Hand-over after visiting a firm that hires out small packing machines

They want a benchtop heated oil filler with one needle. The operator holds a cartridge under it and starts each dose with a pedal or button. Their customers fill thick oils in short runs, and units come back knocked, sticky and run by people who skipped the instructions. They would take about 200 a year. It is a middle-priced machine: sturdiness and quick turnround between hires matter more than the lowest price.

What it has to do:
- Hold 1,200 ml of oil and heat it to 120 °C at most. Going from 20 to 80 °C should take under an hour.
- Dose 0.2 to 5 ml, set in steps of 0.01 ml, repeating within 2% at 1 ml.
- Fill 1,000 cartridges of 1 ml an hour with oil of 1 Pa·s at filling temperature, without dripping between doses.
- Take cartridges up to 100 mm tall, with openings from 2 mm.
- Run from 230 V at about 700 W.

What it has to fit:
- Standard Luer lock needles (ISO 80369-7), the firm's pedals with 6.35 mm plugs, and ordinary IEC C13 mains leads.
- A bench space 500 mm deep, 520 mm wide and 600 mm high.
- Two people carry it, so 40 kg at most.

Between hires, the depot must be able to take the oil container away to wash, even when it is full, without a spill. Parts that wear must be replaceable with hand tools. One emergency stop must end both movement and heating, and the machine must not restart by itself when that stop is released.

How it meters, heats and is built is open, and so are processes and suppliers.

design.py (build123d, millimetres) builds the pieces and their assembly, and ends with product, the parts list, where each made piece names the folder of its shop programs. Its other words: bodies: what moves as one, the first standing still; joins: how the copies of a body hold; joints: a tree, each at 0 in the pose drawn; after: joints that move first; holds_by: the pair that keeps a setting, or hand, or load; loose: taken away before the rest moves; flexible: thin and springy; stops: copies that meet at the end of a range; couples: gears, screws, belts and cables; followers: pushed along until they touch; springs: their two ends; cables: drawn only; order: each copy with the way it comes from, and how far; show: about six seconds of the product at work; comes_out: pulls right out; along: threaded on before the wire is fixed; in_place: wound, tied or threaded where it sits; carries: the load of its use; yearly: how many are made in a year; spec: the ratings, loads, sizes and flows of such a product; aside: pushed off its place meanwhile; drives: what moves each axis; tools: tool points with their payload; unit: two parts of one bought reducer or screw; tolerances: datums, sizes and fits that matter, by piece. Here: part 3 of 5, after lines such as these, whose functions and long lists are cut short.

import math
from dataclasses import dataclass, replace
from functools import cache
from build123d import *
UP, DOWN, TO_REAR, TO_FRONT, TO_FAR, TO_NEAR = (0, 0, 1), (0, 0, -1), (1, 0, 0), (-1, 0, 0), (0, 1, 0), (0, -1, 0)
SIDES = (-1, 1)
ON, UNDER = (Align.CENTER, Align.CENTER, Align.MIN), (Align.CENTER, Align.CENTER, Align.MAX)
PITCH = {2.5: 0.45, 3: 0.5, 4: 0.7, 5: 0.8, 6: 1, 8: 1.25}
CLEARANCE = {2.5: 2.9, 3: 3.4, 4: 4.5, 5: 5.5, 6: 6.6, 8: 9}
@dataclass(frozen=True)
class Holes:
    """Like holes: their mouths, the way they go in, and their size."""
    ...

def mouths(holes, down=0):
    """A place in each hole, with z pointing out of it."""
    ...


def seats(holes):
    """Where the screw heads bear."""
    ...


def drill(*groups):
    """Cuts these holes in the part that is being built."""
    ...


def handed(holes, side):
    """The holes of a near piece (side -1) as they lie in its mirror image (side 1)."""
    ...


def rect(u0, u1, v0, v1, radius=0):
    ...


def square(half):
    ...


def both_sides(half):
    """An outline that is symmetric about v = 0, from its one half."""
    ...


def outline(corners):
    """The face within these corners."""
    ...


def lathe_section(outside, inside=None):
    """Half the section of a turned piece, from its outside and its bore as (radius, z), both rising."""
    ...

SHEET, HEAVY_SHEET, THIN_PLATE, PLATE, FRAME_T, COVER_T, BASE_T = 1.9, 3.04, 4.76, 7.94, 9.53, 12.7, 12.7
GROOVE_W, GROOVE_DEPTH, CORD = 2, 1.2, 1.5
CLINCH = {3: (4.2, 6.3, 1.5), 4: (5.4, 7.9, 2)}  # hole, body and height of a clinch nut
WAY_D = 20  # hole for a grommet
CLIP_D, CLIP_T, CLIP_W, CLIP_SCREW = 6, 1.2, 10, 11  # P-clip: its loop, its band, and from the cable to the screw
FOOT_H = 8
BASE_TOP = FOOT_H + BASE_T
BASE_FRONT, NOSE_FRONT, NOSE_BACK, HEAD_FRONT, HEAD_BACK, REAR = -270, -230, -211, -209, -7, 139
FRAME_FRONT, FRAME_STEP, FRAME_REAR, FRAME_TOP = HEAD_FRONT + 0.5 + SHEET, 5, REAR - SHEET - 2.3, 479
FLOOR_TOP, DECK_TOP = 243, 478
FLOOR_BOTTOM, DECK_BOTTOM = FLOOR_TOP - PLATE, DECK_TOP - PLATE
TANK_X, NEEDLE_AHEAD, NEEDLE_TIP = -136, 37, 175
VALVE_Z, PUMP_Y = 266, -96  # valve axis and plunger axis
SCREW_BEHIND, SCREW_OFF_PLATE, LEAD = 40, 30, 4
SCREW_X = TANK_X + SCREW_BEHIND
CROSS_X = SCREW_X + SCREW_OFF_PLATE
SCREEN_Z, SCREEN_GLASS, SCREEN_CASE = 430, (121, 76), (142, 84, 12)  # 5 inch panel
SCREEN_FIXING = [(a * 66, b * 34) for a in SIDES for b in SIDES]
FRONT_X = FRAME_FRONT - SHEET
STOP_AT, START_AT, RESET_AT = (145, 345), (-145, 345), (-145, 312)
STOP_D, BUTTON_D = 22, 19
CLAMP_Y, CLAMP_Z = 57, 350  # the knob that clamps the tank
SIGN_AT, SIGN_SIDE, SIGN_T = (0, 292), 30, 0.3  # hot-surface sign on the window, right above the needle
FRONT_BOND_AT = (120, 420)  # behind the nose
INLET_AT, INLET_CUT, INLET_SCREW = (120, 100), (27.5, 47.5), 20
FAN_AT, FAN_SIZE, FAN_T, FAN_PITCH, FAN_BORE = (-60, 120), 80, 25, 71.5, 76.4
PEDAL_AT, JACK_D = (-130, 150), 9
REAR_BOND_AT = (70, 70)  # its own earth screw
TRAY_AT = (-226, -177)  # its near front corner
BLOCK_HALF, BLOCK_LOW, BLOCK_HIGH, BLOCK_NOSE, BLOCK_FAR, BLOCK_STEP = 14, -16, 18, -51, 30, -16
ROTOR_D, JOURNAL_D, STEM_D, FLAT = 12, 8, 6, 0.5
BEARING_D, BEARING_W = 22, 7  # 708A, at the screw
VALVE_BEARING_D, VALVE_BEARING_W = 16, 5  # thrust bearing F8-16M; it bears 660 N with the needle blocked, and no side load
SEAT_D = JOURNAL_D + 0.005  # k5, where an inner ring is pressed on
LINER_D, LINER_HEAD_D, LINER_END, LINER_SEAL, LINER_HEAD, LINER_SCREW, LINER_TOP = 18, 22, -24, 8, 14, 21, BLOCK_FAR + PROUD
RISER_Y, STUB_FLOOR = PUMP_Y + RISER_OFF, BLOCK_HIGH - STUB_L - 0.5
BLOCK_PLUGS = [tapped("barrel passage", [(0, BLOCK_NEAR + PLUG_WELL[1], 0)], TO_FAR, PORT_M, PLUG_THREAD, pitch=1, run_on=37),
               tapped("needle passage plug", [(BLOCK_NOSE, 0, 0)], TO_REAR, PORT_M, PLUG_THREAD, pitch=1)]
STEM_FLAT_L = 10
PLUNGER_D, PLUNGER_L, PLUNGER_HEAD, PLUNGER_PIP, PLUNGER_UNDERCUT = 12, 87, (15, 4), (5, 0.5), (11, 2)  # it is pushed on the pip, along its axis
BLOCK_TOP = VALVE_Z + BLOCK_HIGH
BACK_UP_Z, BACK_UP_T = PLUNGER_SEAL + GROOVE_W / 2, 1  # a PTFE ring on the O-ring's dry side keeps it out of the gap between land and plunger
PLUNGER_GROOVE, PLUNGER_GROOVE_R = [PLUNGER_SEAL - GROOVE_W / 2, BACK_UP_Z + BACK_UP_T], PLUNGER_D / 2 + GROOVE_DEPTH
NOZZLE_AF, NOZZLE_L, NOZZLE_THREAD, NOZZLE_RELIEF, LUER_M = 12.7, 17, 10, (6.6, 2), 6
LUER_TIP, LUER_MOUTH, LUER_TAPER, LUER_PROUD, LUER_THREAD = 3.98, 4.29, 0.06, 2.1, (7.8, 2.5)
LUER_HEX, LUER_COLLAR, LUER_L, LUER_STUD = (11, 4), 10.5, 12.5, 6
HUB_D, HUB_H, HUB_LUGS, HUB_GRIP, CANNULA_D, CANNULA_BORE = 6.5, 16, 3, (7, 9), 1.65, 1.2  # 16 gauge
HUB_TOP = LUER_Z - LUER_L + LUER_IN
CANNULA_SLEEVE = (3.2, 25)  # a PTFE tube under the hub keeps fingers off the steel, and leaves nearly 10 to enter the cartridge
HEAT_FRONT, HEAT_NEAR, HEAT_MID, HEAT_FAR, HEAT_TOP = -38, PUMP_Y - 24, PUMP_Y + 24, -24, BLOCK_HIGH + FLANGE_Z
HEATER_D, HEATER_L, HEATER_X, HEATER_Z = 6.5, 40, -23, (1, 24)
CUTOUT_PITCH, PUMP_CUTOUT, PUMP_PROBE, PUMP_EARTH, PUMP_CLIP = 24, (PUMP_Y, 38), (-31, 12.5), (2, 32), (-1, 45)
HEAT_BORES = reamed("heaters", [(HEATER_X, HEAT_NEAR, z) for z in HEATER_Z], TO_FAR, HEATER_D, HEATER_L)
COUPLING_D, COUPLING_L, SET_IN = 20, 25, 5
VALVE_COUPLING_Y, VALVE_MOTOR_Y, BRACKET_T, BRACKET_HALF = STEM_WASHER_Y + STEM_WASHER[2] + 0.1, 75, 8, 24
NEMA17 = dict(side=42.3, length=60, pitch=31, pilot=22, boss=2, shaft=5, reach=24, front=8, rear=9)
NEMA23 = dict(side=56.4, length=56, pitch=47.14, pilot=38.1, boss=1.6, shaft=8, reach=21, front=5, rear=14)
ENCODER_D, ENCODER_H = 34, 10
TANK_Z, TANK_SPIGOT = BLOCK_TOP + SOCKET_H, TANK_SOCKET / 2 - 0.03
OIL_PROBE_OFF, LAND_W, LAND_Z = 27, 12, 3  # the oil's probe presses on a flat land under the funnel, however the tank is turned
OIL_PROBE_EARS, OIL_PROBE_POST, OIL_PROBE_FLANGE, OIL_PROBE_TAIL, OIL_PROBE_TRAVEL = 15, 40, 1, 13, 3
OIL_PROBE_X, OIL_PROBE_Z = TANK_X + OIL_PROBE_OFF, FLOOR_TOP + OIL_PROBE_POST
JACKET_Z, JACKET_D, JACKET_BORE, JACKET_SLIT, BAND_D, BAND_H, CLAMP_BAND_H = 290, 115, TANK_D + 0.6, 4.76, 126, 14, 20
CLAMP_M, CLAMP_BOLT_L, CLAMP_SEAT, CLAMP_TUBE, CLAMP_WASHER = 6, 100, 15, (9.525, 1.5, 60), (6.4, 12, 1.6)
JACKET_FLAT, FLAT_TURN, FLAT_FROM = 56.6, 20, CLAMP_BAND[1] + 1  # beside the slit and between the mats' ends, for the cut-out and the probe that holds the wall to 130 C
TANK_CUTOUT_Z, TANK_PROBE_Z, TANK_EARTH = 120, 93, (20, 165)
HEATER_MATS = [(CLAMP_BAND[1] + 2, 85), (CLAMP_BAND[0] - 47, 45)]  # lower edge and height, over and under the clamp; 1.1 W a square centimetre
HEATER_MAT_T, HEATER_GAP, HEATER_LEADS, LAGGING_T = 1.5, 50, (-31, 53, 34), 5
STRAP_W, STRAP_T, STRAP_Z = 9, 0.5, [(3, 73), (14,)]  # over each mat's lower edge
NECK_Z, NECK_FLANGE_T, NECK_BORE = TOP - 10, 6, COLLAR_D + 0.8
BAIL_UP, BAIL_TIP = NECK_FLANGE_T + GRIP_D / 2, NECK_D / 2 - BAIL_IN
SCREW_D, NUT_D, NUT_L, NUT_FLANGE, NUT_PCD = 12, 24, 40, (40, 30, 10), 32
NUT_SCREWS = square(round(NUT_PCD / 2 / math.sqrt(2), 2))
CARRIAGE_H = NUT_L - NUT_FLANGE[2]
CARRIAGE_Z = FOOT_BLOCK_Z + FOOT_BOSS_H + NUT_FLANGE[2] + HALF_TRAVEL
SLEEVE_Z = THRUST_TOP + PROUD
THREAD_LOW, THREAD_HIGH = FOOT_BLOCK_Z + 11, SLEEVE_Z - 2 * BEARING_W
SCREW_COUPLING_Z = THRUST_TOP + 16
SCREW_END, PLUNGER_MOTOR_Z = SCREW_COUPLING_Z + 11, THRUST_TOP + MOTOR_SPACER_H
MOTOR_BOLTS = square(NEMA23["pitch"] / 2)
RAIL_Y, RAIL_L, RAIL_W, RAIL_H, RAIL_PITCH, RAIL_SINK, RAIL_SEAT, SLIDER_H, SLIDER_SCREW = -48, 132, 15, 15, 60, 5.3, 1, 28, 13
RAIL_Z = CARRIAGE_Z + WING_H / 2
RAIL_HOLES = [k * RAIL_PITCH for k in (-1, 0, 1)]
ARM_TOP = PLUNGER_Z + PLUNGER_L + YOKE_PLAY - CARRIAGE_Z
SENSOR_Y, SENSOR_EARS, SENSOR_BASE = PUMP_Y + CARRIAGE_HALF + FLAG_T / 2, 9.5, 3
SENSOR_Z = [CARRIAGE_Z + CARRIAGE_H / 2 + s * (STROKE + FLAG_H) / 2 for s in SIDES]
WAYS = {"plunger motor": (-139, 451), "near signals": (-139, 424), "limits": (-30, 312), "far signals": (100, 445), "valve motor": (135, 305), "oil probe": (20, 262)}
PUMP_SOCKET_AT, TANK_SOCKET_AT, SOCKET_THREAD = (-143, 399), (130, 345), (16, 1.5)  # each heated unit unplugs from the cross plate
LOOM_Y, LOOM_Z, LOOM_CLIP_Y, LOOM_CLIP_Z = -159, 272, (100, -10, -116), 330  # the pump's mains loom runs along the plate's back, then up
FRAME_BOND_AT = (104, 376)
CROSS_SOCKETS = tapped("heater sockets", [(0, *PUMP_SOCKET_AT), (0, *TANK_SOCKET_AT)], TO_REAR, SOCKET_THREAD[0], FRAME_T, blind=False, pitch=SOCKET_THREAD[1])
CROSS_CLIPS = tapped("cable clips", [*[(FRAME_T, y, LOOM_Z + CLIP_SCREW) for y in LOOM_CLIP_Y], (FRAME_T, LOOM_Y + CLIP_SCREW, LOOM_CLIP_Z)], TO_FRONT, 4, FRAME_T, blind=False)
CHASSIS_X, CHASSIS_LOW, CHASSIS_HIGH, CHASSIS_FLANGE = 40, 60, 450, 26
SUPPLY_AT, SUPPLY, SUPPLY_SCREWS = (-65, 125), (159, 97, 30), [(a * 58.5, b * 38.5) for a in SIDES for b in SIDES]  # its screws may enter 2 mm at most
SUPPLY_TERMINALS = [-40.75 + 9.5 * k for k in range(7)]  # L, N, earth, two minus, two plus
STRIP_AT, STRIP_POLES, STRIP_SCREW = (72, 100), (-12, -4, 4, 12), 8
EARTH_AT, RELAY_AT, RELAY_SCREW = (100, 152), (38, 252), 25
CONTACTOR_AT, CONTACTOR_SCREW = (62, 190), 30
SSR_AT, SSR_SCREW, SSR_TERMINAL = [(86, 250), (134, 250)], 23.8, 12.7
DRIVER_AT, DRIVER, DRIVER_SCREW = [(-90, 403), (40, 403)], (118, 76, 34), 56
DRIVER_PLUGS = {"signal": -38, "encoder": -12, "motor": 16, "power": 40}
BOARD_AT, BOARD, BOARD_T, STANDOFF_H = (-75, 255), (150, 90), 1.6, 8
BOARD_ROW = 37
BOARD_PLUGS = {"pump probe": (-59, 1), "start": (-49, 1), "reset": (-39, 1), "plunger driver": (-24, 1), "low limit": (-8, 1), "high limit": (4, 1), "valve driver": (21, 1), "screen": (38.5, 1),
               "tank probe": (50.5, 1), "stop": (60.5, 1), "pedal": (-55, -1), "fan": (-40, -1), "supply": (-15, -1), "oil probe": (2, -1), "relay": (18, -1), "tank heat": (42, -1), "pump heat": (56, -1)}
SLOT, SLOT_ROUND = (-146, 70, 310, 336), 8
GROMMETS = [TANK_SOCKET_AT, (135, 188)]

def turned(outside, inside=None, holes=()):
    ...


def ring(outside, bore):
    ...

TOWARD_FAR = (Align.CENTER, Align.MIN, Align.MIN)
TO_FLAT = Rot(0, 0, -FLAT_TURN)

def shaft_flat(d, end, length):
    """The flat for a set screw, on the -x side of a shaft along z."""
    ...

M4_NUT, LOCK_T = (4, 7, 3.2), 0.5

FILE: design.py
@cache
def make_nut(m, across, high):
    with BuildPart() as nut:
        with BuildSketch():
            RegularPolygon(across / 2, 6, major_radius=False)
            Circle(m / 2, mode=Mode.SUBTRACT)
        extrude(amount=high)
    return nut.part


@cache
def make_fan_nut():
    with BuildPart() as nut:
        add(make_nut(*M4_NUT))
        Cylinder(3.3, 5, align=ON)  # the collar with its nylon insert
        Hole(M4_NUT[0] / 2)
    return nut.part


def make_lock_nut():
    with BuildPart() as nut:
        add(make_nut(JOURNAL_D, 13, 6.8))
        with Locations((0, 0, 6.8)):
            Cone(6.1, 5.2, 2.4, align=ON)  # the collar with its nylon insert
        Hole(JOURNAL_D / 2)
    return nut.part


@cache
def make_pin(d, length):
    return turned([(d / 2 - 0.4, 0), (d / 2, 0.4), (d / 2, length - 0.4), (d / 2 - 0.4, length)])


@cache
def make_washer(bore, outside, thick):
    return ring([(outside / 2, 0), (outside / 2, thick)], bore)


@cache
def make_o_ring(bore, cord=CORD):
    with BuildPart() as seal:
        Torus((bore + cord) / 2, cord / 2)
    return seal.part


SCARF_ANGLE, SCARF_GAP, SCARF_REACH = 30, 0.25, 4


def make_back_up_ring():
    """Its slanted ends pass each other as it is curled into the groove, and meet as it warms."""
    with BuildPart() as back_up:
        Cylinder(PLUNGER_GROOVE_R, BACK_UP_T, align=ON)
        Hole(PLUNGER_D / 2)
        with Locations((0, -PLUNGER_D / 2, BACK_UP_T / 2)):
            Box(SCARF_REACH, SCARF_REACH, SCARF_GAP, rotation=(0, SCARF_ANGLE, 0), mode=Mode.SUBTRACT)
    return back_up.part


@cache
def make_clinch_nut(m):
    hole, body, high = CLINCH[m]
    return ring([(hole / 2, -0.9), (hole / 2, 0), (body / 2, 0), (body / 2, high)], m)


def make_standoff(m, across, high):
    with BuildPart() as standoff:
        with BuildSketch():
            RegularPolygon(across / 2, 6, major_radius=False)
        extrude(amount=high)
        Cylinder(m / 2, 2 * m, align=UNDER)
        drill(Holes("thread", [(0, 0, high)], DOWN, m, 2 * m))
    return standoff.part


def make_inner_ring(outside, wide):
    r, big = JOURNAL_D / 2, JOURNAL_D / 2 + 0.16 * (outside - JOURNAL_D)
    return turned([(big, 0), (big, wide)], [(r + 0.3, 0), (r, 0.3), (r, wide - 0.3), (r + 0.3, wide)])


def make_outer_ring(outside, wide):
    return ring([(outside / 2 - 0.3, 0), (outside / 2, 0.3), (outside / 2, wide - 0.3), (outside / 2 - 0.3, wide)], JOURNAL_D + 0.36 * (outside - JOURNAL_D))


RACE_T = 1.5


def make_shaft_washer():
    return make_washer(JOURNAL_D, VALVE_BEARING_D - 0.2, RACE_T)


def make_housing_washer():
    """With the ring of caged balls that it carries."""
    cage, back = VALVE_BEARING_D / 2 - 0.5, VALVE_BEARING_W - RACE_T
    return ring([(cage, RACE_T), (cage, back), (VALVE_BEARING_D / 2, back), (VALVE_BEARING_D / 2, VALVE_BEARING_W)], JOURNAL_D + 0.2)


FOOT_SEAT = 3


def make_foot():
    return turned([(13, -FOOT_H), (15, 0)], [(5.5, -FOOT_H), (5.5, -FOOT_SEAT), (2.65, -FOOT_SEAT), (2.65, 0)])


def make_luer_adapter():
    root, end = -LUER_HEX[1], LUER_PROUD - LUER_L
    with BuildPart() as adapter:
        revolve(lathe_section([(LUER_TIP / 2, -LUER_L), ((LUER_TIP + LUER_TAPER * (LUER_L + root)) / 2, root), (LUER_THREAD[0] / 2, root), (LUER_THREAD[0] / 2, end), (LUER_COLLAR / 2, end),
                               (LUER_COLLAR / 2, 0), (LUER_M / 2, 0), (LUER_M / 2, LUER_STUD - 0.6), (LUER_M / 2 - 0.6, LUER_STUD)]), Axis.Z)
        with BuildSketch():
            RegularPolygon(LUER_HEX[0] / 2, 6, major_radius=False)
        extrude(amount=root)
        Hole(1.1)
    return adapter.part


def make_needle():
    """Its origin is the top of the hub, which has the female Luer cone, the lugs and a square to turn it by."""
    tip = NEEDLE_TIP - HUB_TOP
    with BuildPart() as needle:
        revolve(lathe_section([(CANNULA_D / 2, tip), (CANNULA_D / 2, -HUB_H), (HUB_D / 2, 1 - HUB_H), (HUB_D / 2, -HUB_LUGS), (LUER_THREAD[0] / 2, -HUB_LUGS), (LUER_THREAD[0] / 2, 0)]), Axis.Z)
        extrude(Plane.XY.offset(1.5 - HUB_H) * outline(square(HUB_GRIP[0] / 2)), HUB_GRIP[1])
        revolve(lathe_section([(CANNULA_BORE / 2, tip), (CANNULA_BORE / 2, -10), ((LUER_MOUTH - 8 * LUER_TAPER) / 2, -8), (LUER_MOUTH / 2, 0)]), Axis.Z, mode=Mode.SUBTRACT)
    return needle.part


def make_cannula_sleeve():
    """Its top is on z = 0, under the needle's hub."""
    outside, length = CANNULA_SLEEVE
    return ring([(outside / 2, -length), (outside / 2, 0)], CANNULA_D)


def make_hot_sign():
    half, low = SIGN_SIDE / 2, -SIGN_SIDE / math.sqrt(12)
    with BuildPart() as sign:
        extrude(outline([(-half, low, 1.5), (half, low, 1.5), (0, -2 * low, 1.5)]), SIGN_T)
    return sign.part


def make_ball_screw():
    """z is the machine's; the ends are machined to order."""
    r, j, s = SCREW_D / 2, JOURNAL_D / 2, STEM_D / 2
    with BuildPart() as screw:
        revolve(lathe_section([(j - 0.5, THREAD_LOW - 7), (SEAT_D / 2, THREAD_LOW - 6.5), (SEAT_D / 2, THREAD_LOW), (r - 1, THREAD_LOW), (r, THREAD_LOW + 1), (r, THREAD_HIGH - 0.6), (r - 0.6, THREAD_HIGH),
                               (j, THREAD_HIGH), (j, SCREW_COUPLING_Z - 1), (s, SCREW_COUPLING_Z - 0.5), (s, SCREW_END - 0.5), (s - 0.5, SCREW_END)]), Axis.Z)
        shaft_flat(STEM_D, SCREW_END, STEM_FLAT_L)
    return screw.part


def make_ball_nut():
    with BuildPart() as nut:
        Cylinder(NUT_FLANGE[0] / 2, NUT_FLANGE[2], align=UNDER)
        Box(NUT_FLANGE[1], NUT_FLANGE[0], NUT_FLANGE[2], align=UNDER, mode=Mode.INTERSECT)
        Cylinder(NUT_D / 2, CARRIAGE_H, align=ON)
        chamfer(nut.edges().group_by(Axis.Z)[-1], 0.8)
        Hole(SCREW_D / 2)
        with Locations(*NUT_SCREWS, (0, NUT_PCD / 2), (0, -NUT_PCD / 2)):
            Hole(CLEARANCE[4] / 2)
    return nut.part


def rail_section(play):
    w, h = RAIL_W / 2 + play, RAIL_H + play
    return Plane.YZ * outline([(u * s, v) for s in SIDES for u, v in [(w, -play), (w, 6), (w - 2, 8), (w - 2, 10), (w, 12), (w, h)][::s]])


def make_rail():
    with BuildPart() as rail:
        extrude(rail_section(0), RAIL_L / 2, both=True)
        drill(Holes("screws", [(x, 0, RAIL_H) for x in RAIL_HOLES], DOWN, CLEARANCE[4], RAIL_H, sink=(7.5, RAIL_SINK)))
    return rail.part


SLIDER_THREADS = Holes("screws", [(x, y, SLIDER_H) for x, y in square(SLIDER_SCREW)], DOWN, 4, 5, pitch=PITCH[4])


def make_rail_slider():
    with BuildPart() as slider:
        with Locations((0, 0, 4.3)):
            Box(39.4, 34, SLIDER_H - 4.3, align=ON)
            Box(61.4, 33, SLIDER_H - 5, align=ON)  # end caps
        extrude(rail_section(0.15), RAIL_L / 2, both=True, mode=Mode.SUBTRACT)
        drill(SLIDER_THREADS)
    return slider.part


NEMA17_THREADS = Holes("screws", [(x, y, 0) for x, y in square(NEMA17["pitch"] / 2)], DOWN, 3, 4.5, pitch=PITCH[3])


def motor_slab(size, top, high, notched):
    """A length of a stepper's body. The larger frame leaves its corners open for the screw heads."""
    with BuildPart() as slab:
        with Locations((0, 0, top)):
            Box(size["side"], size["side"], high, align=UNDER)
            chamfer(slab.edges().filter_by(Axis.Z), 4)
            if notched:
                with Locations(*square(size["pitch"] / 2)):
                    Box(10, 10, high, align=UNDER, mode=Mode.SUBTRACT)
    return slab.part


def make_motor_caps(size):
    """The flange is on z = 0, the shaft points up, and the leads leave at -y."""
    front, rear = motor_slab(size, 0, size["front"], False), motor_slab(size, size["rear"] - size["length"], size["rear"], size is NEMA23)
    with BuildPart() as caps:
        add([front, rear])
        Cylinder(size["pilot"] / 2, size["boss"], align=ON)
        with Locations((0, -size["side"] / 2, size["rear"] / 2 - size["length"])):
            Box(10, 6, 6)  # lead outlet
        drill(Holes("shaft", [(0, 0, size["boss"])], DOWN, size["shaft"] + 0.2, size["boss"] + size["front"] - 1))
        drill(Holes("screws", [(x, y, 0) for x, y in MOTOR_BOLTS], DOWN, 5.1, size["front"]) if size is NEMA23 else NEMA17_THREADS)
    return caps.part


def make_motor_stator(size):
    return motor_slab(size, -size["front"], size["length"] - size["front"] - size["rear"], size is NEMA23)


def make_motor_shaft(size):
    with BuildPart() as shaft:
        with Locations((0, 0, size["reach"])):
            Cylinder(size["shaft"] / 2, size["reach"] + size["front"] - 1.2, align=UNDER)
        chamfer(shaft.edges().group_by(Axis.Z)[-1], 0.3)
        shaft_flat(size["shaft"], size["reach"], 15)
    return shaft.part


def make_encoder():
    with BuildPart() as encoder:
        Cylinder(ENCODER_D / 2, ENCODER_H, align=UNDER)
        fillet(encoder.edges().group_by(Axis.Z)[0], 1.5)
        with Locations((0, -ENCODER_D / 2, -ENCODER_H / 2)):
            Box(14, 10, 7)  # socket
    return encoder.part


COUPLING_THREADS = Holes("set screws", [(-COUPLING_D / 2, 0, z) for z in (SET_IN, COUPLING_L - SET_IN)], TO_REAR, 4, 8, pitch=PITCH[4])


def make_coupling(motor):
    with BuildPart() as coupling:
        Cylinder(COUPLING_D / 2, COUPLING_L, align=ON)
        chamfer(coupling.edges().filter_by(GeomType.CIRCLE), 0.5)
        drill(Holes("stem", [(0, 0, 0)], UP, STEM_D, COUPLING_L / 2), Holes("motor", [(0, 0, COUPLING_L)], DOWN, motor["shaft"], COUPLING_L / 2), COUPLING_THREADS)
        for k in range(4):  # slits that let it flex
            with Locations(Location((0, 0, 9.5 + 2 * k), (0, 0, 90 * k)) * Pos(5, 0, 0)):
                Box(COUPLING_D, COUPLING_D + 1, 0.5, mode=Mode.SUBTRACT)
    return coupling.part


def coupling_screws(motor):
    """The set screws, with their tips on the two flats."""
    return [Location(Plane((FLAT - d / 2 - 6, 0, spot[2]), z_dir=TO_FRONT)) for d, spot in zip((STEM_D, motor["shaft"]), COUPLING_THREADS.spots)]


def make_limit_sensor():
    with BuildPart() as sensor:
        with BuildSketch():
            SlotCenterToCenter(2 * SENSOR_EARS, 6.4)
            with GridLocations(2 * SENSOR_EARS, 0, 2, 1):
                Circle(1.65, mode=Mode.SUBTRACT)
        extrude(amount=SENSOR_BASE)
        with GridLocations(7.6, 0, 2, 1):
            Box(4.4, 6.4, 10.8, align=ON)
    return sensor.part


HEATER_LEAD, HEATER_STUB = 1.5, 5


def make_cartridge_heater():
    with BuildPart() as heater:
        Cylinder(HEATER_D / 2 - 0.01, HEATER_L, align=UNDER)
        chamfer(heater.edges().group_by(Axis.Z)[0], 0.3)
        with GridLocations(2 * HEATER_LEAD, 0, 2, 1):
            Cylinder(0.8, HEATER_STUB, align=ON)
    return heater.part


CUTOUT_EAR, CUTOUT_TAB, CUTOUT_BODY, CUTOUT_H, TAB = 0.7, 6, 11, 20, (0.8, 6.3)
BOOT_WIRE, BOOT_REACH = CUTOUT_H - 2.5, 12


def make_cutout():
    with BuildPart() as cutout:
        with BuildSketch():
            SlotCenterToCenter(CUTOUT_PITCH, 8)
            Circle(10)
            with GridLocations(CUTOUT_PITCH, 0, 2, 1):
                Circle(1.7, mode=Mode.SUBTRACT)
        extrude(amount=CUTOUT_EAR)
        Cylinder(7.5, CUTOUT_BODY, align=ON)
        with GridLocations(2 * CUTOUT_TAB, 0, 2, 1):
            Box(*TAB, CUTOUT_H, align=ON)
    return cutout.part


def make_tab_boot():
    """It covers a tab of the cut-out down to the body, and the wire leaves toward +y."""
    with BuildPart() as boot:
        extrude(Plane.YZ * outline([(-5, CUTOUT_BODY), (5, CUTOUT_BODY), (5, BOOT_WIRE - 2.5), (BOOT_REACH, BOOT_WIRE - 2.5), (BOOT_REACH, BOOT_WIRE + 2.5), (5, CUTOUT_H + 2), (-5, CUTOUT_H + 2, 2)]), 2.5, both=True)
        Box(*TAB, CUTOUT_H, align=ON, mode=Mode.SUBTRACT)
        drill(Holes("wire", [(0, BOOT_REACH, BOOT_WIRE)], TO_NEAR, 2.2, BOOT_REACH - TAB[1] / 2))
    return boot.part


PROBE_H, PROBE_THREAD = 10, 5


def make_probe():
    with BuildPart() as probe:
        with BuildSketch():
            RegularPolygon(3.5, 6, major_radius=False)
        extrude(amount=4)
        Cylinder(2, PROBE_THREAD, align=UNDER)
        Cylinder(2, PROBE_H, align=ON)
    return probe.part


OIL_BUTTON_D, OIL_BUTTON_TOP, OIL_PROBE_H = 10, TANK_Z + LAND_Z - OIL_PROBE_Z, 12


def make_oil_probe():
    with BuildPart() as probe:
        with BuildSketch():
            SlotCenterToCenter(2 * OIL_PROBE_EARS, 9, rotation=90)
            with GridLocations(0, 2 * OIL_PROBE_EARS, 1, 2):
                Circle(CLEARANCE[4] / 2, mode=Mode.SUBTRACT)
        extrude(amount=OIL_PROBE_FLANGE)
        revolve(lathe_section([(3, -OIL_PROBE_TAIL), (8, 3 - OIL_PROBE_TAIL), (8, OIL_PROBE_H - 1), (7, OIL_PROBE_H)]), Axis.Z)
        drill(Holes("button", [(0, 0, OIL_PROBE_H)], DOWN, OIL_BUTTON_D + 0.2, OIL_PROBE_H + 6))
    return probe.part


def make_oil_probe_button():
    return turned([(OIL_BUTTON_D / 2, -4), (OIL_BUTTON_D / 2, OIL_BUTTON_TOP, 0.8)])


MAT_R, MAT_PATCH = JACKET_D / 2 + HEATER_MAT_T, (10, 14, 14)


def make_heater_mat(high):
    with BuildPart() as mat:
        Cylinder(MAT_R, high, align=ON)
        with Locations(HEATER_LEADS):
            Box(*MAT_PATCH)  # lead patch
        Hole(JACKET_D / 2)
        Box(HEATER_GAP, JACKET_D, high, align=TOWARD_FAR, mode=Mode.SUBTRACT)
    return mat.part


def make_heater_strap():
    with BuildPart() as strap:
        Cylinder(MAT_R + STRAP_T, STRAP_W, align=ON)
        with Locations((0, MAT_R - 3, 0)):
            Box(36, 11, STRAP_W, align=TOWARD_FAR)  # screw and spring, which lets the jacket open and shut
        Hole(MAT_R)
    return strap.part


def make_lagging(high, straps):
    with BuildPart() as lagging:
        Cylinder(MAT_R + LAGGING_T, high, align=ON)
        Hole(MAT_R)
        Box(HEATER_GAP, JACKET_D, high, align=TOWARD_FAR, mode=Mode.SUBTRACT)
        with Locations(HEATER_LEADS):
            Box(MAT_PATCH[0] + 4, 2 * MAT_PATCH[1], MAT_PATCH[2] + 2, mode=Mode.SUBTRACT)
        with Locations(*[(0, 0, z) for z in straps]):
            Cylinder(MAT_R + STRAP_T, STRAP_W, align=ON, mode=Mode.SUBTRACT)  # where it gives over the straps
    return lagging.part


def make_cable_clip():
    """Its screw is on the z axis, and the cable runs along y."""
    with BuildPart() as clip:
        with BuildSketch(Plane.XZ):
            with Locations((-CLIP_SCREW, 0)):
                Rectangle(CLIP_SCREW + 5, 2 * CLIP_T, align=(Align.MIN, Align.MIN))
            with Locations((-CLIP_SCREW, CLIP_T + CLIP_D / 2)):
                Circle(CLIP_T + CLIP_D / 2)
                Circle(CLIP_D / 2, mode=Mode.SUBTRACT)
        extrude(amount=CLIP_W / 2, both=True)
        Hole(2.2)
    return clip.part


SOCKET_FACE, SOCKET_TAIL, PLUG_THREAD_M, PLUG_IN, PLUG_L = 4, 12, 12, 8, 48


def make_heater_socket():
    with BuildPart() as socket:
        with BuildSketch():
            RegularPolygon(9.5, 6, major_radius=False)
        extrude(amount=SOCKET_FACE)
        Cylinder(SOCKET_THREAD[0] / 2, SOCKET_TAIL, align=UNDER)
        drill(Holes("plug", [(0, 0, SOCKET_FACE)], DOWN, PLUG_THREAD_M, PLUG_IN + 1))
    return socket.part


def make_heater_plug():
    return turned([(PLUG_THREAD_M / 2 - 0.6, -PLUG_IN), (PLUG_THREAD_M / 2, 0.6 - PLUG_IN), (PLUG_THREAD_M / 2, 0), (9, 0), (9, 11), (7.5, 11), (7.5, 13), (10, 14), (10, 34), (8, 36), (8, PLUG_L - 3), (5, PLUG_L)])


LUG_T, LUG_REACH, LUG_BARREL = 0.75, 17, 4.2


def make_ring_terminal():
    with BuildPart() as terminal:
        with BuildSketch():
            Circle(4)
            Rectangle(10, 3.3, align=(Align.MIN, Align.CENTER))
            Circle(2.15, mode=Mode.SUBTRACT)
        extrude(amount=LUG_T)
        with Locations(Location((LUG_REACH, 0, LUG_BARREL / 2 + 0.1), (0, 90, 0))):
            Cylinder(LUG_BARREL / 2, 10, align=UNDER)
    return terminal.part


SUPPLY_THREADS = Holes("screws", [(x, y, 0) for x, y in SUPPLY_SCREWS], UP, 3, 3, pitch=PITCH[3])
SUPPLY_END, SUPPLY_SEAT = 17, 17

def make_power_supply():
    length, wide, high = SUPPLY
    with BuildPart() as supply:
        Box(length, wide, 1.5, align=ON)
        with Locations((-SUPPLY_END / 2, 0, 0)):
            Box(length - SUPPLY_END, wide, high, align=ON)
            with Locations((0, 0, high)), GridLocations(10, 44, 12, 2):
                Box(4, 36, 2, mode=Mode.SUBTRACT)  # vents
        with Locations((length / 2 - SUPPLY_END / 2 - 1, 0, 0)):
            with Locations((0, SUPPLY_TERMINALS[3])):
                Box(SUPPLY_END - 2, 68, SUPPLY_SEAT, align=ON)
            with Locations(*[(0, y - 4.75) for y in SUPPLY_TERMINALS], (0, SUPPLY_TERMINALS[-1] + 4.75)):
                Box(SUPPLY_END - 2, 1.5, high - 5, align=ON)
            with Locations(*[(1, y, SUPPLY_SEAT) for y in SUPPLY_TERMINALS]):
                Cylinder(3.3, 2.5, align=ON)
        drill(SUPPLY_THREADS)
    return supply.part


UNIT_FLANGE, SSR_SEAT = 3, 17


def make_heater_relay():
    with BuildPart() as relay:
        Box(60, 45, 23, align=ON)
        fillet(relay.edges().filter_by(Axis.Z), 2)
        with GridLocations(2 * SSR_SCREW + 10, 0, 2, 1), Locations((0, 0, UNIT_FLANGE)):
            Box(20, 10, 20, align=ON, mode=Mode.SUBTRACT)
        with GridLocations(2 * SSR_SCREW, 0, 2, 1):
            Hole(CLEARANCE[4] / 2)
        with GridLocations(2 * SSR_SCREW, 2 * SSR_TERMINAL, 2, 2), Locations((0, 0, SSR_SEAT - 3)):
            Box(14, 11, 20, align=ON, mode=Mode.SUBTRACT)
            Cylinder(3.5, 3, align=ON)
    return relay.part


PLUG_OUT, PLUG_UP = 8, 16


def make_stepper_driver():
    length, wide, high = DRIVER
    with BuildPart() as driver:
        Box(length, wide, UNIT_FLANGE, align=ON)
        Box(length - 18, wide, high, align=ON)
        with Locations((0, 0, high)), GridLocations(0, 9, 1, 7):
            Box(length, 4, 8, mode=Mode.SUBTRACT)  # fins
        with GridLocations(2 * DRIVER_SCREW, 0, 2, 1):
            Hole(CLEARANCE[4] / 2)
        with GridLocations(length, 0, 2, 1):
            Box(length - 2 * DRIVER_SCREW, CLEARANCE[4], high, mode=Mode.SUBTRACT)  # open slots
        with Locations(*[(x, -wide / 2, PLUG_UP) for x in DRIVER_PLUGS.values()]):
            Box(19, 2 * PLUG_OUT, 12)
    return driver.part


RELAY_H, RELAY_TAB, RELAY_EAR = 46, 10, 2


def make_stop_relay():
    """Tabs in three rows: coil, common and make; one column a pole."""
    with BuildPart() as relay:
        Box(32, 38, RELAY_H - 6, align=ON)
        with BuildSketch():
            SlotCenterToCenter(2 * RELAY_SCREW, 10, rotation=90)
            with GridLocations(0, 2 * RELAY_SCREW, 1, 2):
                Circle(1.7, mode=Mode.SUBTRACT)
        extrude(amount=RELAY_EAR)
        with GridLocations(RELAY_TAB, RELAY_TAB, 3, 3):
            Box(4.8, 0.8, RELAY_H, align=ON)
    return relay.part


CONTACTOR_H, CONTACTOR_TABS = 47, (18, 8)


def make_heater_contactor():
    """The coil's tabs stand at one end and the contact's at the other."""
    with BuildPart() as contactor:
        Box(50.5, 33.5, CONTACTOR_H - 11, align=ON)
        with BuildSketch():
            SlotCenterToCenter(2 * CONTACTOR_SCREW, 9)
            with GridLocations(2 * CONTACTOR_SCREW, 0, 2, 1):
                Circle(CLEARANCE[4] / 2, mode=Mode.SUBTRACT)
        extrude(amount=UNIT_FLANGE)
        with GridLocations(2 * CONTACTOR_TABS[0], 2 * CONTACTOR_TABS[1], 2, 2):
            Box(6.3, 0.8, CONTACTOR_H, align=ON)
    return contactor.part


STRIP_W, STRIP_WEB, STRIP_UP = 16.5, 5, 4


def make_terminal_strip():
    with BuildPart() as block:
        Box(31, 6, STRIP_WEB, align=ON)
        with Locations(*[(x, 0) for x in STRIP_POLES]):
            Box(5, STRIP_W, 7.5, align=ON)
            with GridLocations(0, 10.5, 1, 2):
                Cylinder(2.4, 13, align=ON)
        with GridLocations(2 * STRIP_SCREW, 0, 2, 1):
            Hole(1.35)
            with Locations((0, 0, STRIP_WEB)):
                Cylinder(2.6, 8, align=ON, mode=Mode.SUBTRACT)
    return block.part


def make_grommet(panel):
    """Its head is on z = 0, and the panel lies below."""
    r = WAY_D / 2
    return ring([(r - 0.5, -panel - 3), (r + 0.8, -panel - 0.8), (r + 0.8, -panel), (r, -panel), (r, 0), (r + 2.5, 0), (r + 2.5, 2)], WAY_D - 5)


def make_slot_edging():
    grown = lambda by: Plane.YZ * outline(rect(SLOT[0] - by, SLOT[1] + by, SLOT[2] - by, SLOT[3] + by, SLOT_ROUND + by))
    with BuildPart() as edging:
        extrude(grown(2), 1)
        extrude(Pos(-HEAVY_SHEET, 0, 0) * grown(2), -1)
        extrude(grown(0), -HEAVY_SHEET)
        extrude(grown(-1.2), 10, both=True, mode=Mode.SUBTRACT)
    return edging.part


SCREEN_THREADS = Holes("screws", [(x, y, 0) for x, y in SCREEN_FIXING], DOWN, 3, 6, pitch=PITCH[3])


def make_screen():
    with BuildPart() as screen:
        Box(*SCREEN_CASE, align=UNDER)
        Box(*SCREEN_GLASS, SHEET + 0.6, align=ON)
        fillet(screen.edges().filter_by(Axis.Z), 1)
        drill(SCREEN_THREADS)
    return screen.part


STOP_DEPTH, BUTTON_DEPTH, INLET_DEPTH, JACK_DEPTH, INLET_FLANGE = 47, 37, 32, 26, 3


def make_stop_body():
    with BuildPart() as body:
        Cylinder(14.75, 11, align=ON)
        Cylinder(STOP_D / 2, 14, align=UNDER)
        drill(Holes("stem", [(0, 0, 11)], DOWN, 16.2, 10))
    return body.part


def make_stop_contacts():
    with BuildPart() as contacts:
        with Locations((0, 0, -14)):
            Box(29.5, 29.5, 6, align=UNDER)
            with GridLocations(10, 0, 2, 1):
                Box(9.7, 38, STOP_DEPTH - 14, align=UNDER)
    return contacts.part


def make_stop_head():
    return turned([(8, 7), (8, 20), (14, 20), (20, 27), (20, 35, 2), (12, 39)])


def make_button_body():
    with BuildPart() as body:
        revolve(lathe_section([(8.5, -30), (8.5, -16), (BUTTON_D / 2, -16), (BUTTON_D / 2, 0), (11, 0), (11, 1.2), (10.2, 2)]), Axis.Z)
        with GridLocations(4.75, 0, 3, 1):
            Box(0.5, 2.8, BUTTON_DEPTH, align=UNDER)
        drill(Holes("button", [(0, 0, 2)], DOWN, 14.7, 5.1))
    return body.part


def make_button():
    return turned([(7.25, -0.5), (7.25, 2), (7, 2.3)])


ROCKER_UP = 14
INLET_TABS = {"live": (-4, 17.5), "neutral": (4, 17.5), "earth": (0, -11.5)}


def make_inlet():
    with BuildPart() as inlet:
        extrude(outline(both_sides([(-25, -6, 5), (-15.5, -25.75, 2), (15.5, -25.75, 2), (25, -6, 5)])), INLET_FLANGE)
        with BuildSketch():
            RectangleRounded(INLET_CUT[0] - 0.4, INLET_CUT[1] - 0.4, 2.3)
        extrude(amount=-24)
        with Locations(*INLET_TABS.values()):
            Box(0.8, 4.8, INLET_DEPTH, align=UNDER)
        extrude(Plane.XY.offset(INLET_FLANGE) * outline([(-12.3, -21.8), (12.3, -21.8), (12.3, -10.2), (7.3, -5.2), (-7.3, -5.2), (-12.3, -10.2)]), -16.5, mode=Mode.SUBTRACT)
        with Locations((-7, -15.5, 1), (7, -15.5, 1), (0, -11.5, 1)):
            Box(2, 4, 15, align=UNDER)  # pins
        with Locations((0, 0.3, INLET_FLANGE)):
            Box(24, 8, 1, mode=Mode.SUBTRACT)  # fuse drawer
        with Locations((0, ROCKER_UP, INLET_FLANGE)):
            Box(19.2, 13, 16, mode=Mode.SUBTRACT)
        with GridLocations(2 * INLET_SCREW, 0, 2, 1):
            Hole(CLEARANCE[3] / 2)
    return inlet.part


def make_rocker():
    with BuildPart() as rocker:
        extrude(Plane.XZ.offset(-ROCKER_UP) * outline([(-8, -2), (8, -1), (9, 6), (0, 3.8), (-9, 3.6)]), 6.3, both=True)
    return rocker.part


def make_pedal_socket():
    """The panel's back is on z = 0."""
    with BuildPart() as socket:
        Box(16, 16, JACK_DEPTH, align=UNDER)
        Cylinder(JACK_D / 2, 5.5, align=ON)
        drill(Holes("plug", [(0, 0, 5.5)], DOWN, 6.4, JACK_DEPTH))
    return socket.part


FAN_HUB, FAN_FLANGE = 35, 4


def make_fan_frame():
    with BuildPart() as frame:
        with BuildSketch(Plane.XY, Plane.XY.offset(FAN_T - FAN_FLANGE)):
            RectangleRounded(FAN_SIZE, FAN_SIZE, 3.5)
        extrude(amount=FAN_FLANGE)
        Cylinder(FAN_SIZE / 2 - 0.2, FAN_T, align=ON)
        Hole(FAN_BORE / 2)
        Cylinder(FAN_HUB / 2, 3, align=ON)
        for turn in (0, 90):
            Box(FAN_SIZE - 1, 4, 3, rotation=(0, 0, turn), align=ON)
        with Locations(*square(FAN_PITCH / 2)):
            Hole(2.15)
    return frame.part


def make_fan_rotor():
    with BuildPart() as rotor:
        with Locations((0, 0, 3.4)):
            Cylinder(FAN_HUB / 2, FAN_T - 4, align=ON)
        with PolarLocations(26, 7), Locations((0, 0, 14)):
            Box(20, 1.2, 22, rotation=(45, 0, 0))
    return rotor.part


# ================================================================ places

def facing(origin, z_dir, x_dir):
    return Location(Plane(origin, x_dir, z_dir))


def on_chassis(spot, turn=0):
    return facing((CHASSIS_X, *spot), TO_REAR, TO_FAR) * Rot(0, 0, turn)


def on_front(spot):
    return facing((FRONT_X, *spot), TO_FRONT, TO_NEAR)


def on_rear(spot, out=0):
    return facing((FRAME_REAR + out, *spot), TO_REAR, TO_FAR)


def side_screws(groups, y):
    """The seats in a near piece whose inner face lies at -y, then those in its far hand."""
    return [Pos(0, s * y, 0) * seat for s in SIDES for holes in groups for seat in seats(handed(holes, s))]


AT_BASE, AT_TRAY, AT_FLOOR, AT_DECK = Pos(0, 0, FOOT_H), Pos(*TRAY_AT, BASE_TOP), Pos(0, 0, FLOOR_BOTTOM), Pos(0, 0, DECK_BOTTOM)
AT_CROSS, AT_CHASSIS, AT_REAR = Pos(CROSS_X, 0, 0), Pos(CHASSIS_X, 0, 0), Pos(FRAME_REAR, 0, 0)
AT_VALVE, AT_BARREL, AT_RISER = Pos(TANK_X, 0, VALVE_Z), Pos(TANK_X, PUMP_Y, BLOCK_TOP), Pos(TANK_X, RISER_Y, BLOCK_TOP)
AT_TANK_SOCKET, AT_TANK, AT_OIL_PROBE = Pos(TANK_X, 0, BLOCK_TOP), Pos(TANK_X, 0, TANK_Z), Pos(OIL_PROBE_X, 0, OIL_PROBE_Z)
AT_ROTOR = facing((TANK_X, 0, VALVE_Z), TO_FAR, TO_REAR)
AT_SCREW = Pos(SCREW_X, PUMP_Y, 0)
AT_CARRIAGE, AT_JACKET, AT_NECK_SEAT = AT_SCREW * Pos(0, 0, CARRIAGE_Z), Pos(TANK_X, 0, JACKET_Z), Pos(TANK_X, 0, DECK_TOP)
AT_FLAT, AT_BAIL = AT_JACKET * TO_FLAT, Pos(TANK_X, 0, NECK_Z + BAIL_UP)
AT_MATS = [AT_FLAT * Pos(0, 0, z) for z, _ in HEATER_MATS]
AT_CLAMP = facing((TANK_X - CLAMP_SEAT, CLAMP_Y, CLAMP_Z), TO_FRONT, UP)
AT_KNOB = AT_CLAMP * Pos(0, 0, CLAMP_TUBE[2] + CLAMP_WASHER[2])
AT_RAIL = facing((CROSS_X + RAIL_SEAT, PUMP_Y + RAIL_Y, RAIL_Z), TO_FRONT, UP)
AT_PLUNGER_MOTOR = facing((SCREW_X, PUMP_Y, PLUNGER_MOTOR_Z), DOWN, TO_FRONT)
AT_VALVE_MOTOR = facing((TANK_X, VALVE_MOTOR_Y, VALVE_Z), TO_NEAR, TO_FRONT)
HALF_TURN = Rot(0, 0, 180)
AT_SCREW_COUPLING, AT_VALVE_COUPLING = AT_SCREW * Pos(0, 0, SCREW_COUPLING_Z), AT_ROTOR * Pos(0, 0, VALVE_COUPLING_Y)
AT_CAPS = [AT_SCREW * Pos(0, 0, SLEEVE_Z), AT_ROTOR * Pos(0, 0, LINER_TOP)]
AT_THRUST_BEARINGS = [AT_SCREW * Pos(0, 0, THREAD_HIGH + k * BEARING_W) for k in range(2)]
AT_PLUGS = [AT_VALVE * mouths(holes)[0] for holes in BLOCK_PLUGS]
AT_HEATERS = [AT_VALVE * facing(spot, TO_NEAR, TO_REAR) for spot in HEAT_BORES.spots]
AT_CUTOUTS = [AT_VALVE * facing((HEAT_FRONT, *PUMP_CUTOUT), TO_FRONT, TO_FAR), AT_FLAT * facing((0, JACKET_FLAT, TANK_CUTOUT_Z), TO_FAR, DOWN)]
AT_BOOTS = [{s: place * Pos(s * CUTOUT_TAB, 0, 0) for s in SIDES} for place in AT_CUTOUTS]
AT_PROBES = [AT_VALVE * facing((PUMP_PROBE[0], HEAT_NEAR, PUMP_PROBE[1]), TO_NEAR, UP), AT_FLAT * facing((0, JACKET_FLAT, TANK_PROBE_Z), TO_FAR, UP)]
AT_EARTHS = [AT_VALVE * facing((PUMP_EARTH[0], HEAT_NEAR, PUMP_EARTH[1]), TO_NEAR, DOWN), AT_FLAT * facing((TANK_EARTH[0], JACKET_FLAT, TANK_EARTH[1]), TO_FAR, TO_FRONT)]
AT_YOKE = AT_CARRIAGE * Pos(-SCREW_BEHIND, 0, ARM_TOP)
AT_SHOE = AT_VALVE * Pos(0, 0, BLOCK_LOW - THIN_PLATE)
AT_SOCKETS = [AT_CROSS * facing(spot, TO_FRONT, TO_FAR) for spot in CROSS_SOCKETS.spots]  # pump, tank
AT_CLIPS = [*[AT_CROSS * facing(spot, TO_REAR, UP if spot[1] in LOOM_CLIP_Y else TO_FAR) for spot in CROSS_CLIPS.spots], AT_VALVE * facing((PUMP_CLIP[0], HEAT_NEAR, PUMP_CLIP[1]), TO_NEAR, TO_REAR)]
AT_SENSORS = [facing((CROSS_X, SENSOR_Y, z), TO_FRONT, TO_FAR) for z in SENSOR_Z]
AT_SCREEN = facing((NOSE_FRONT + SHEET, 0, SCREEN_Z), TO_FRONT, TO_NEAR)
AT_FAN, AT_INLET = on_rear(FAN_AT, -FAN_T), on_rear(INLET_AT, SHEET)
AT_STUD_LUGS = [on_chassis(EARTH_AT, turn) * Pos(0, 0, LOCK_T + M4_NUT[2] + k * LUG_T) for k, turn in enumerate((-90, 180, 90, 0, 45))]  # inlet, supply, tank, pump, frame
AT_FRAME_BOND = facing((CROSS_X, *FRAME_BOND_AT), TO_FRONT, TO_FAR)
AT_FRAME_LUGS = [AT_FRAME_BOND * Location((0, 0, LOCK_T + k * LUG_T), (0, 0, turn)) for k, turn in enumerate((0, 90))]  # from the stud, to the front panel
AT_BONDS = [facing((FRAME_REAR, *REAR_BOND_AT), TO_FRONT, TO_FAR), facing((FRAME_FRONT, *FRONT_BOND_AT), TO_REAR, DOWN)]
AT_BOND_LUGS = [place * Pos(0, 0, LOCK_T + M4_NUT[2]) for place in AT_BONDS]
AT_LOCKS = [place for foot, lug in zip([on_chassis(EARTH_AT), *AT_BONDS], [AT_STUD_LUGS[-1], *AT_BOND_LUGS]) for place in (foot, lug * Pos(0, 0, LUG_T))]  # a nut under the lugs and one over them

# ================================================================ wiring


def cable(d, colour, *corners):
    """A cable along these corners, which it rounds to more than three diameters."""
    points = [Vector(corner) for corner in corners]
    ways = [(b - a).normalized() for a, b in zip(points, points[1:])]
    through = [(points[0], ways[0])]
    for corner, before, after in zip(points[1:], ways, ways[1:]):
        back = 3.3 * d * math.tan(math.radians(before.get_angle(after)) / 2)
        through += [(corner - before * back, before), (corner + after * back, after)]
    through.append((points[-1], ways[-1]))
    return {"d": d, "finish": f"{colour} plastic", "through": [["frame", [round(v, 2) for v in point], [round(v, 3) for v in way]] for point, way in through]}


def lead(place, spot, way, length):
    """A terminal of a unit, and a point straight out from it."""
    start = Vector(spot)
    return [tuple((place * Pos(point)).position) for point in (start, start + Vector(way) * length)]


def board_lead(name, length=24):
    x, row = BOARD_PLUGS[name]
    return lead(on_chassis(BOARD_AT), (x, row * BOARD_ROW, STANDOFF_H + BOARD_T), UP, length)


def driver_lead(k, name, length, aside=0):
    return lead(on_chassis(DRIVER_AT[k]), (DRIVER_PLUGS[name] + aside, -DRIVER[1] / 2 - PLUG_OUT, PLUG_UP), TO_NEAR, length)


def supply_lead(k, length):
    return lead(on_chassis(SUPPLY_AT), (SUPPLY[0] / 2 - SUPPLY_END / 2, SUPPLY_TERMINALS[k], SUPPLY_SEAT + 2.5), UP, length)


def strip_lead(pole, side, length):
    return lead(on_chassis(STRIP_AT, 90), (STRIP_POLES[pole], -side * STRIP_W / 2, STRIP_UP), (0, -side, 0), length)


def relay_lead(pole, row, length):
    return lead(on_chassis(RELAY_AT), (pole * RELAY_TAB, row * RELAY_TAB, RELAY_H), UP, length)


def contactor_lead(end, side, length):
    return lead(on_chassis(CONTACTOR_AT), (end * CONTACTOR_TABS[0], side * CONTACTOR_TABS[1], CONTACTOR_H), UP, length)


def ssr_lead(k, end, side, length):
    return lead(on_chassis(SSR_AT[k], 90), (end * SSR_SCREW, -side * SSR_TERMINAL, SSR_SEAT), UP, length)


def inlet_lead(name, length):
    return lead(AT_INLET, (*INLET_TABS[name], -INLET_DEPTH), DOWN, length)


def lug_lead(place, length):
    return lead(place, (LUG_REACH, 0, LUG_BARREL / 2), TO_REAR, length)


def cutout_lead(k, side, length):
    return lead(AT_BOOTS[k][side], (0, TAB[1] / 2, BOOT_WIRE), TO_FAR, length)


def heater_lead(k, side, length):
    return lead(AT_HEATERS[k], (side * HEATER_LEAD, 0, HEATER_STUB), UP, length)


def mat_lead(k, side, length):
    return lead(AT_MATS[k], Vector(HEATER_LEADS) + (0, MAT_PATCH[1] / 2, side * 4), TO_FAR, length)


def motor_lead(place, size, length):
    return lead(place, (0, -size["side"] / 2 - 3, size["rear"] / 2 - size["length"]), TO_NEAR, length)


def encoder_lead(place, size, length):
    return lead(place, (0, -ENCODER_D / 2 - 5, -size["length"] - ENCODER_H / 2), TO_NEAR, length)


def into_head(start, lane, way, aside, reach):
    """From a point behind the chassis: straight through it, across in its own lane, and through a way of the cross plate."""
    y, z = WAYS[way][0] + aside[0], WAYS[way][1] + aside[1]
    return [start, (lane, *start[1:]), (lane, y, z), (reach, y, z)]


def to_slot(name):
    """From the board up to the lower half of the chassis slot."""
    start, out = board_lead(name)
    return [start, out, (*out[:2], SLOT[2] + 7)]


def signal(name, lane, way, aside, reach):
    *rise, slot = to_slot(name)
    return [*rise, *into_head(slot, lane, way, aside, reach)]


def drive(k, name, lane, way, aside, reach):
    """From a driver through the upper half of the chassis slot."""
    start, out = driver_lead(k, name, 30)
    return [start, *into_head(out, lane, way, aside, reach)]


def back(points):
    return points[::-1]


def pair(colours, trunk, place, terminals, length):
    """Two cores, side by side from a plug of the board, that part toward a unit's terminals."""
    shift = lambda s: [Vector(corner) + Vector(0.6 * bool(k), 1.25, 0.6) * s for k, corner in enumerate(trunk)]
    return [cable(CORE, colour, *shift(s), *back(lead(place, terminal, DOWN, length))) for s, colour, terminal in zip(SIDES, colours, terminals)]


def loom(trunk, into, onward):
    """Live, neutral and earth in one sleeve along a trunk, each with its own way into it and onward from it."""
    shifts = [(Vector(way) - Vector(1, 1, 1) / 3) * (HEAT + 0.1) for way in (UP, TO_FAR, TO_REAR)]
    return [cable(HEAT, colour, *before, *[Vector(corner) + shift for corner in trunk], *after) for colour, shift, before, after in zip(("brown", "blue", "green"), shifts, into, onward)]


MAINS, HEAT, CORE, SIGNAL, MULTI, MOTOR = 2.4, 2, 1.4, 3, 4, 5  # cable diameters
BUTTON_TABS = [(x, 0, -BUTTON_DEPTH) for x in (4.75, 0)]
HIGH_WAY, LOW_WAY = GROMMETS
LOOM_X, SOCKET_BACK, PLUG_BACK, AT_PLUG = CROSS_X + FRAME_T + CLIP_T + CLIP_D / 2, CROSS_X + SOCKET_TAIL, CROSS_X - SOCKET_FACE - PLUG_L, [[]] * 3
BLOCK_LOOM = (TANK_X + PUMP_CLIP[0] - CLIP_SCREW, HEAT_NEAR - CLIP_T - CLIP_D / 2)
SCREEN_LEAD_Y, SCREEN_CABLE_Y, SCREEN_CABLE_Z = 64, 75, DECK_TOP + 6
# 230 V, 3.2 A from the inlet, through its fuse and switch to the terminal strip: feeds the supply and, through the heater contactor, both heater relays.
#   Tank relay - plug - cut-out - mats of 300 and 150 W. Pump relay - plug - cut-out - two 100 W cartridges. The looms are silicone cores of 0.5 mm2 in glass fibre sleeving.
#   Inlet, supply, jacket and heating block are earthed at the chassis stud; cross plate, front and rear panel at screws of their own, on masked spots.
#   The other covers take their earth from the frame, through screws on masked seats.
# 24 V, 6.5 A from the supply, its minus earthed: feeds the board (0.6 A); through pole 1 of the stop relay, the contactor's coil (0.08 A);
#   and through pole 2, the plunger driver (up to 2.8 A a phase) and the valve driver (2.1 A a phase). No mains reaches the stop relay.
#   Each driver has a cable to its motor and one to its encoder, and trips when its motor lags. The valve encoder's index runs on to the board, which finds the valve's zero by it.
#   The stop button lies in the relay's coil circuit; the reset button picks the relay up and pole 3 holds it.
#   The board switches the fan and both heater relays. Its plugs are keyed by series and pin count, so that no lead fits a socket of another pin-out.
# 5 V, 1 A from the board's converter: feeds the screen, both limit sensors, three probes, the drivers' inputs, the start button and the pedal.
#   The tank's heat is set by the probe under the oil; the probe in the jacket only keeps that under 130 C.
#   The screen's cable lies over the deck and hangs in a loop behind the cross plate, so that the top cover lifts off before it is unplugged.
CABLES = [
    cable(MAINS, "brown", *inlet_lead("live", 34), (62, 104, 88), *back(strip_lead(0, 1, 16))),
    cable(MAINS, "blue", *inlet_lead("neutral", 42), (52, 112, 106), *back(strip_lead(2, 1, 16))),
    cable(MAINS, "green", *inlet_lead("earth", 22), (70, 100, 108), *back(lug_lead(AT_STUD_LUGS[0], 16))),
    cable(MAINS, "green", *inlet_lead("earth", 10), (94, 114, 70), *back(lug_lead(AT_BOND_LUGS[0], 12))),
    cable(MAINS, "brown", *strip_lead(0, -1, 14), (76, 30, 84.25), *back(supply_lead(0, 17))),
    cable(MAINS, "blue", *strip_lead(2, -1, 14), (76, 30, 93.75), *back(supply_lead(1, 17))),
    cable(MAINS, "green", *lug_lead(AT_STUD_LUGS[1], 16), (80, 34, 122), *back(supply_lead(2, 20))),
    cable(CORE, "green", *supply_lead(3, 7), *back(supply_lead(2, 7))),
    cable(MAINS, "brown", *strip_lead(1, -1, 20), (92, 48, 112), (100, 76, 160), *back(contactor_lead(1, -1, 13))),
    cable(MAINS, "brown", *contactor_lead(1, 1, 13), *back(ssr_lead(0, 1, -1, 43))),
    cable(MAINS, "brown", *ssr_lead(0, 1, -1, 18), (75, 97, 292), *back(ssr_lead(1, 1, -1, 18))),
    *loom([(CHASSIS_X + 28, *HIGH_WAY), (SOCKET_BACK, *TANK_SOCKET_AT)],
          [[*ssr_lead(0, 1, 1, 28), (85, *HIGH_WAY)], [*strip_lead(3, 1, 12), (62, 90, 132), (68, 106, 190), (68, 106, 320), (84, 124, 340)],
           [*lug_lead(AT_STUD_LUGS[2], 12), (68, 112, 196), (68, 112, 312), (84, 134, 336)]], AT_PLUG),
    *loom([(PLUG_BACK, *TANK_SOCKET_AT), (PLUG_BACK - 12, *TANK_SOCKET_AT)], AT_PLUG,
          [[(-150, 112, 410), *back(cutout_lead(1, -1, 42))], [(-152, 104, 336), *back(mat_lead(1, 1, 18))], [(-126, 122, 400), (-150, 84, 454), *back(lug_lead(AT_EARTHS[1], 40))]]),
    cable(HEAT, "brown", *cutout_lead(1, 1, 15), (-120, 96, 406), *back(mat_lead(0, 1, 30))),
    cable(HEAT, "brown", *mat_lead(0, 1, 30), *back(mat_lead(1, -1, 30))),
    cable(HEAT, "blue", *mat_lead(1, 1, 10), *back(mat_lead(0, -1, 10))),
    *loom([(CHASSIS_X + 26, *LOW_WAY), (22, *LOW_WAY), (22, LOW_WAY[0], LOOM_Z), (LOOM_X, LOW_WAY[0], LOOM_Z), (LOOM_X, LOOM_Y, LOOM_Z), (LOOM_X, LOOM_Y, 360), (-30, *PUMP_SOCKET_AT), (SOCKET_BACK, *PUMP_SOCKET_AT)],
          [[*ssr_lead(1, 1, 1, 24), (81, 140, 194)], [*strip_lead(3, -1, 12), (64, 54, 124), (82, 110, 130), (82, 138, 178)], [*lug_lead(AT_STUD_LUGS[3], 12), (76, 130, 170)]], AT_PLUG),
    *loom([(PLUG_BACK, *PUMP_SOCKET_AT), (PLUG_BACK - 18, *PUMP_SOCKET_AT), (*BLOCK_LOOM, 345), (*BLOCK_LOOM, 298)], AT_PLUG,
          [[(-180, -128, 300), (-191.5, -118, 283), *back(cutout_lead(0, -1, 18))], [(-145, -142, 297), *back(heater_lead(1, 1, 17))], [(-148, -124, 270), *back(lug_lead(AT_EARTHS[0], 11))]]),
    cable(HEAT, "brown", *cutout_lead(0, 1, 26), (-191.5, -136, 275), (-178, -137, 290), *back(heater_lead(1, -1, 12))),
    cable(HEAT, "brown", *heater_lead(1, -1, 8), *back(heater_lead(0, -1, 8))),
    cable(HEAT, "blue", *heater_lead(1, 1, 8), *back(heater_lead(0, 1, 8))),
    cable(HEAT, "green", *lug_lead(AT_STUD_LUGS[4], 10), (58, 124, 178), *into_head((56, LOW_WAY[0] - 4, LOW_WAY[1] - 3), 30, "valve motor", (3, 4), -84), (-84, 134, 322), (-84, 146, 330), (-84, 146, 376),
          *back(lug_lead(AT_FRAME_LUGS[0], 12))),
    cable(HEAT, "green", *lug_lead(AT_FRAME_LUGS[1], 14), (-180, 112, 380), *back(lug_lead(AT_BOND_LUGS[1], 16))),
    cable(SIGNAL, "red", *supply_lead(5, 26), *back(board_lead("supply", 36))),
    cable(MAINS, "red", *supply_lead(6, 34), (104, 38, 215), *back(relay_lead(0, 0, 20))),
    cable(CORE, "red", *relay_lead(0, 0, 6), *back(relay_lead(1, 0, 6))),
    cable(CORE, "red", *relay_lead(1, 1, 12), *back(contactor_lead(-1, 1, 11))),
    cable(CORE, "black", *contactor_lead(-1, -1, 9), *back(supply_lead(3, 38))),
    cable(MAINS, "red", *relay_lead(0, 1, 14), (100, 75, 340), *back(driver_lead(1, "power", 17, -5))),
    cable(MAINS, "black", *supply_lead(4, 52), (112, 66, 290), (104, 80, 338), *back(driver_lead(1, "power", 19))),
    cable(SIGNAL, "red", *driver_lead(1, "power", 14, 5), (86, 85, 343), (86, -50, 343), *back(driver_lead(0, "power", 14))),
    cable(MULTI, "grey", *board_lead("relay", 52), *back(relay_lead(-1, -1, 16))),
    cable(SIGNAL, "grey", *board_lead("tank heat", 28), (78, 50, 216), *back(ssr_lead(0, -1, -1, 21))),
    cable(SIGNAL, "grey", *board_lead("pump heat", 22), (72, 30, 211), (84, 95, 212), *back(ssr_lead(1, -1, -1, 27))),
    *pair(("red", "black"), board_lead("fan", 44), AT_FAN, [(s, FAN_SIZE / 2 - 3, 0) for s in SIDES], 18),
    *pair(("yellow", "black"), board_lead("pedal", 40), on_rear(PEDAL_AT), [(s * 4, 0, -JACK_DEPTH) for s in SIDES], 22),
    cable(MULTI, "grey", *board_lead("plunger driver", 38), (88, -128, 334), *back(driver_lead(0, "signal", 23))),
    cable(MULTI, "grey", *board_lead("valve driver", 38), (88, 2, 334), *back(driver_lead(1, "signal", 23))),
    cable(MOTOR, "black", *drive(0, "motor", -18, "plunger motor", (-1, -3), -72), *back(motor_lead(AT_PLUNGER_MOTOR, NEMA23, 22))),
    cable(MULTI, "grey", *drive(0, "encoder", -13, "plunger motor", (-3, 3), -70), *back(encoder_lead(AT_PLUNGER_MOTOR, NEMA23, 28))),
    cable(MOTOR, "black", *drive(1, "motor", -6, "valve motor", (-3, 2.5), TANK_X), motor_lead(AT_VALVE_MOTOR, NEMA17, 0)[0]),
    cable(MULTI, "grey", *drive(1, "encoder", -2, "valve motor", (1, -1), TANK_X), encoder_lead(AT_VALVE_MOTOR, NEMA17, 0)[0]),
    cable(SIGNAL, "grey", *signal("low limit", -30, "limits", (0, -3), -76), (-72, -34, SENSOR_Z[0]), *back(lead(AT_SENSORS[0], (6, 0, 8), TO_REAR, 14))),
    cable(SIGNAL, "grey", *signal("high limit", -26, "limits", (0, 3), -76), (-72, -34, SENSOR_Z[1]), *back(lead(AT_SENSORS[1], (6, 0, 8), TO_REAR, 14))),
    cable(SIGNAL, "white", *signal("pump probe", 8, "near signals", (-5, 1), -168), (-168, -156, 300), *back(lead(AT_PROBES[0], (0, 0, PROBE_H), UP, 26))),
    *pair(("yellow", "black"), signal("start", -17, "near signals", (5, 1), -152) + [(-152, -148, 385)], on_front(START_AT), BUTTON_TABS, 18),
    *pair(("red", "white"), signal("reset", -21, "near signals", (-1, -4), -124) + [(-138, -154, 412)], on_front(RESET_AT), BUTTON_TABS, 30),
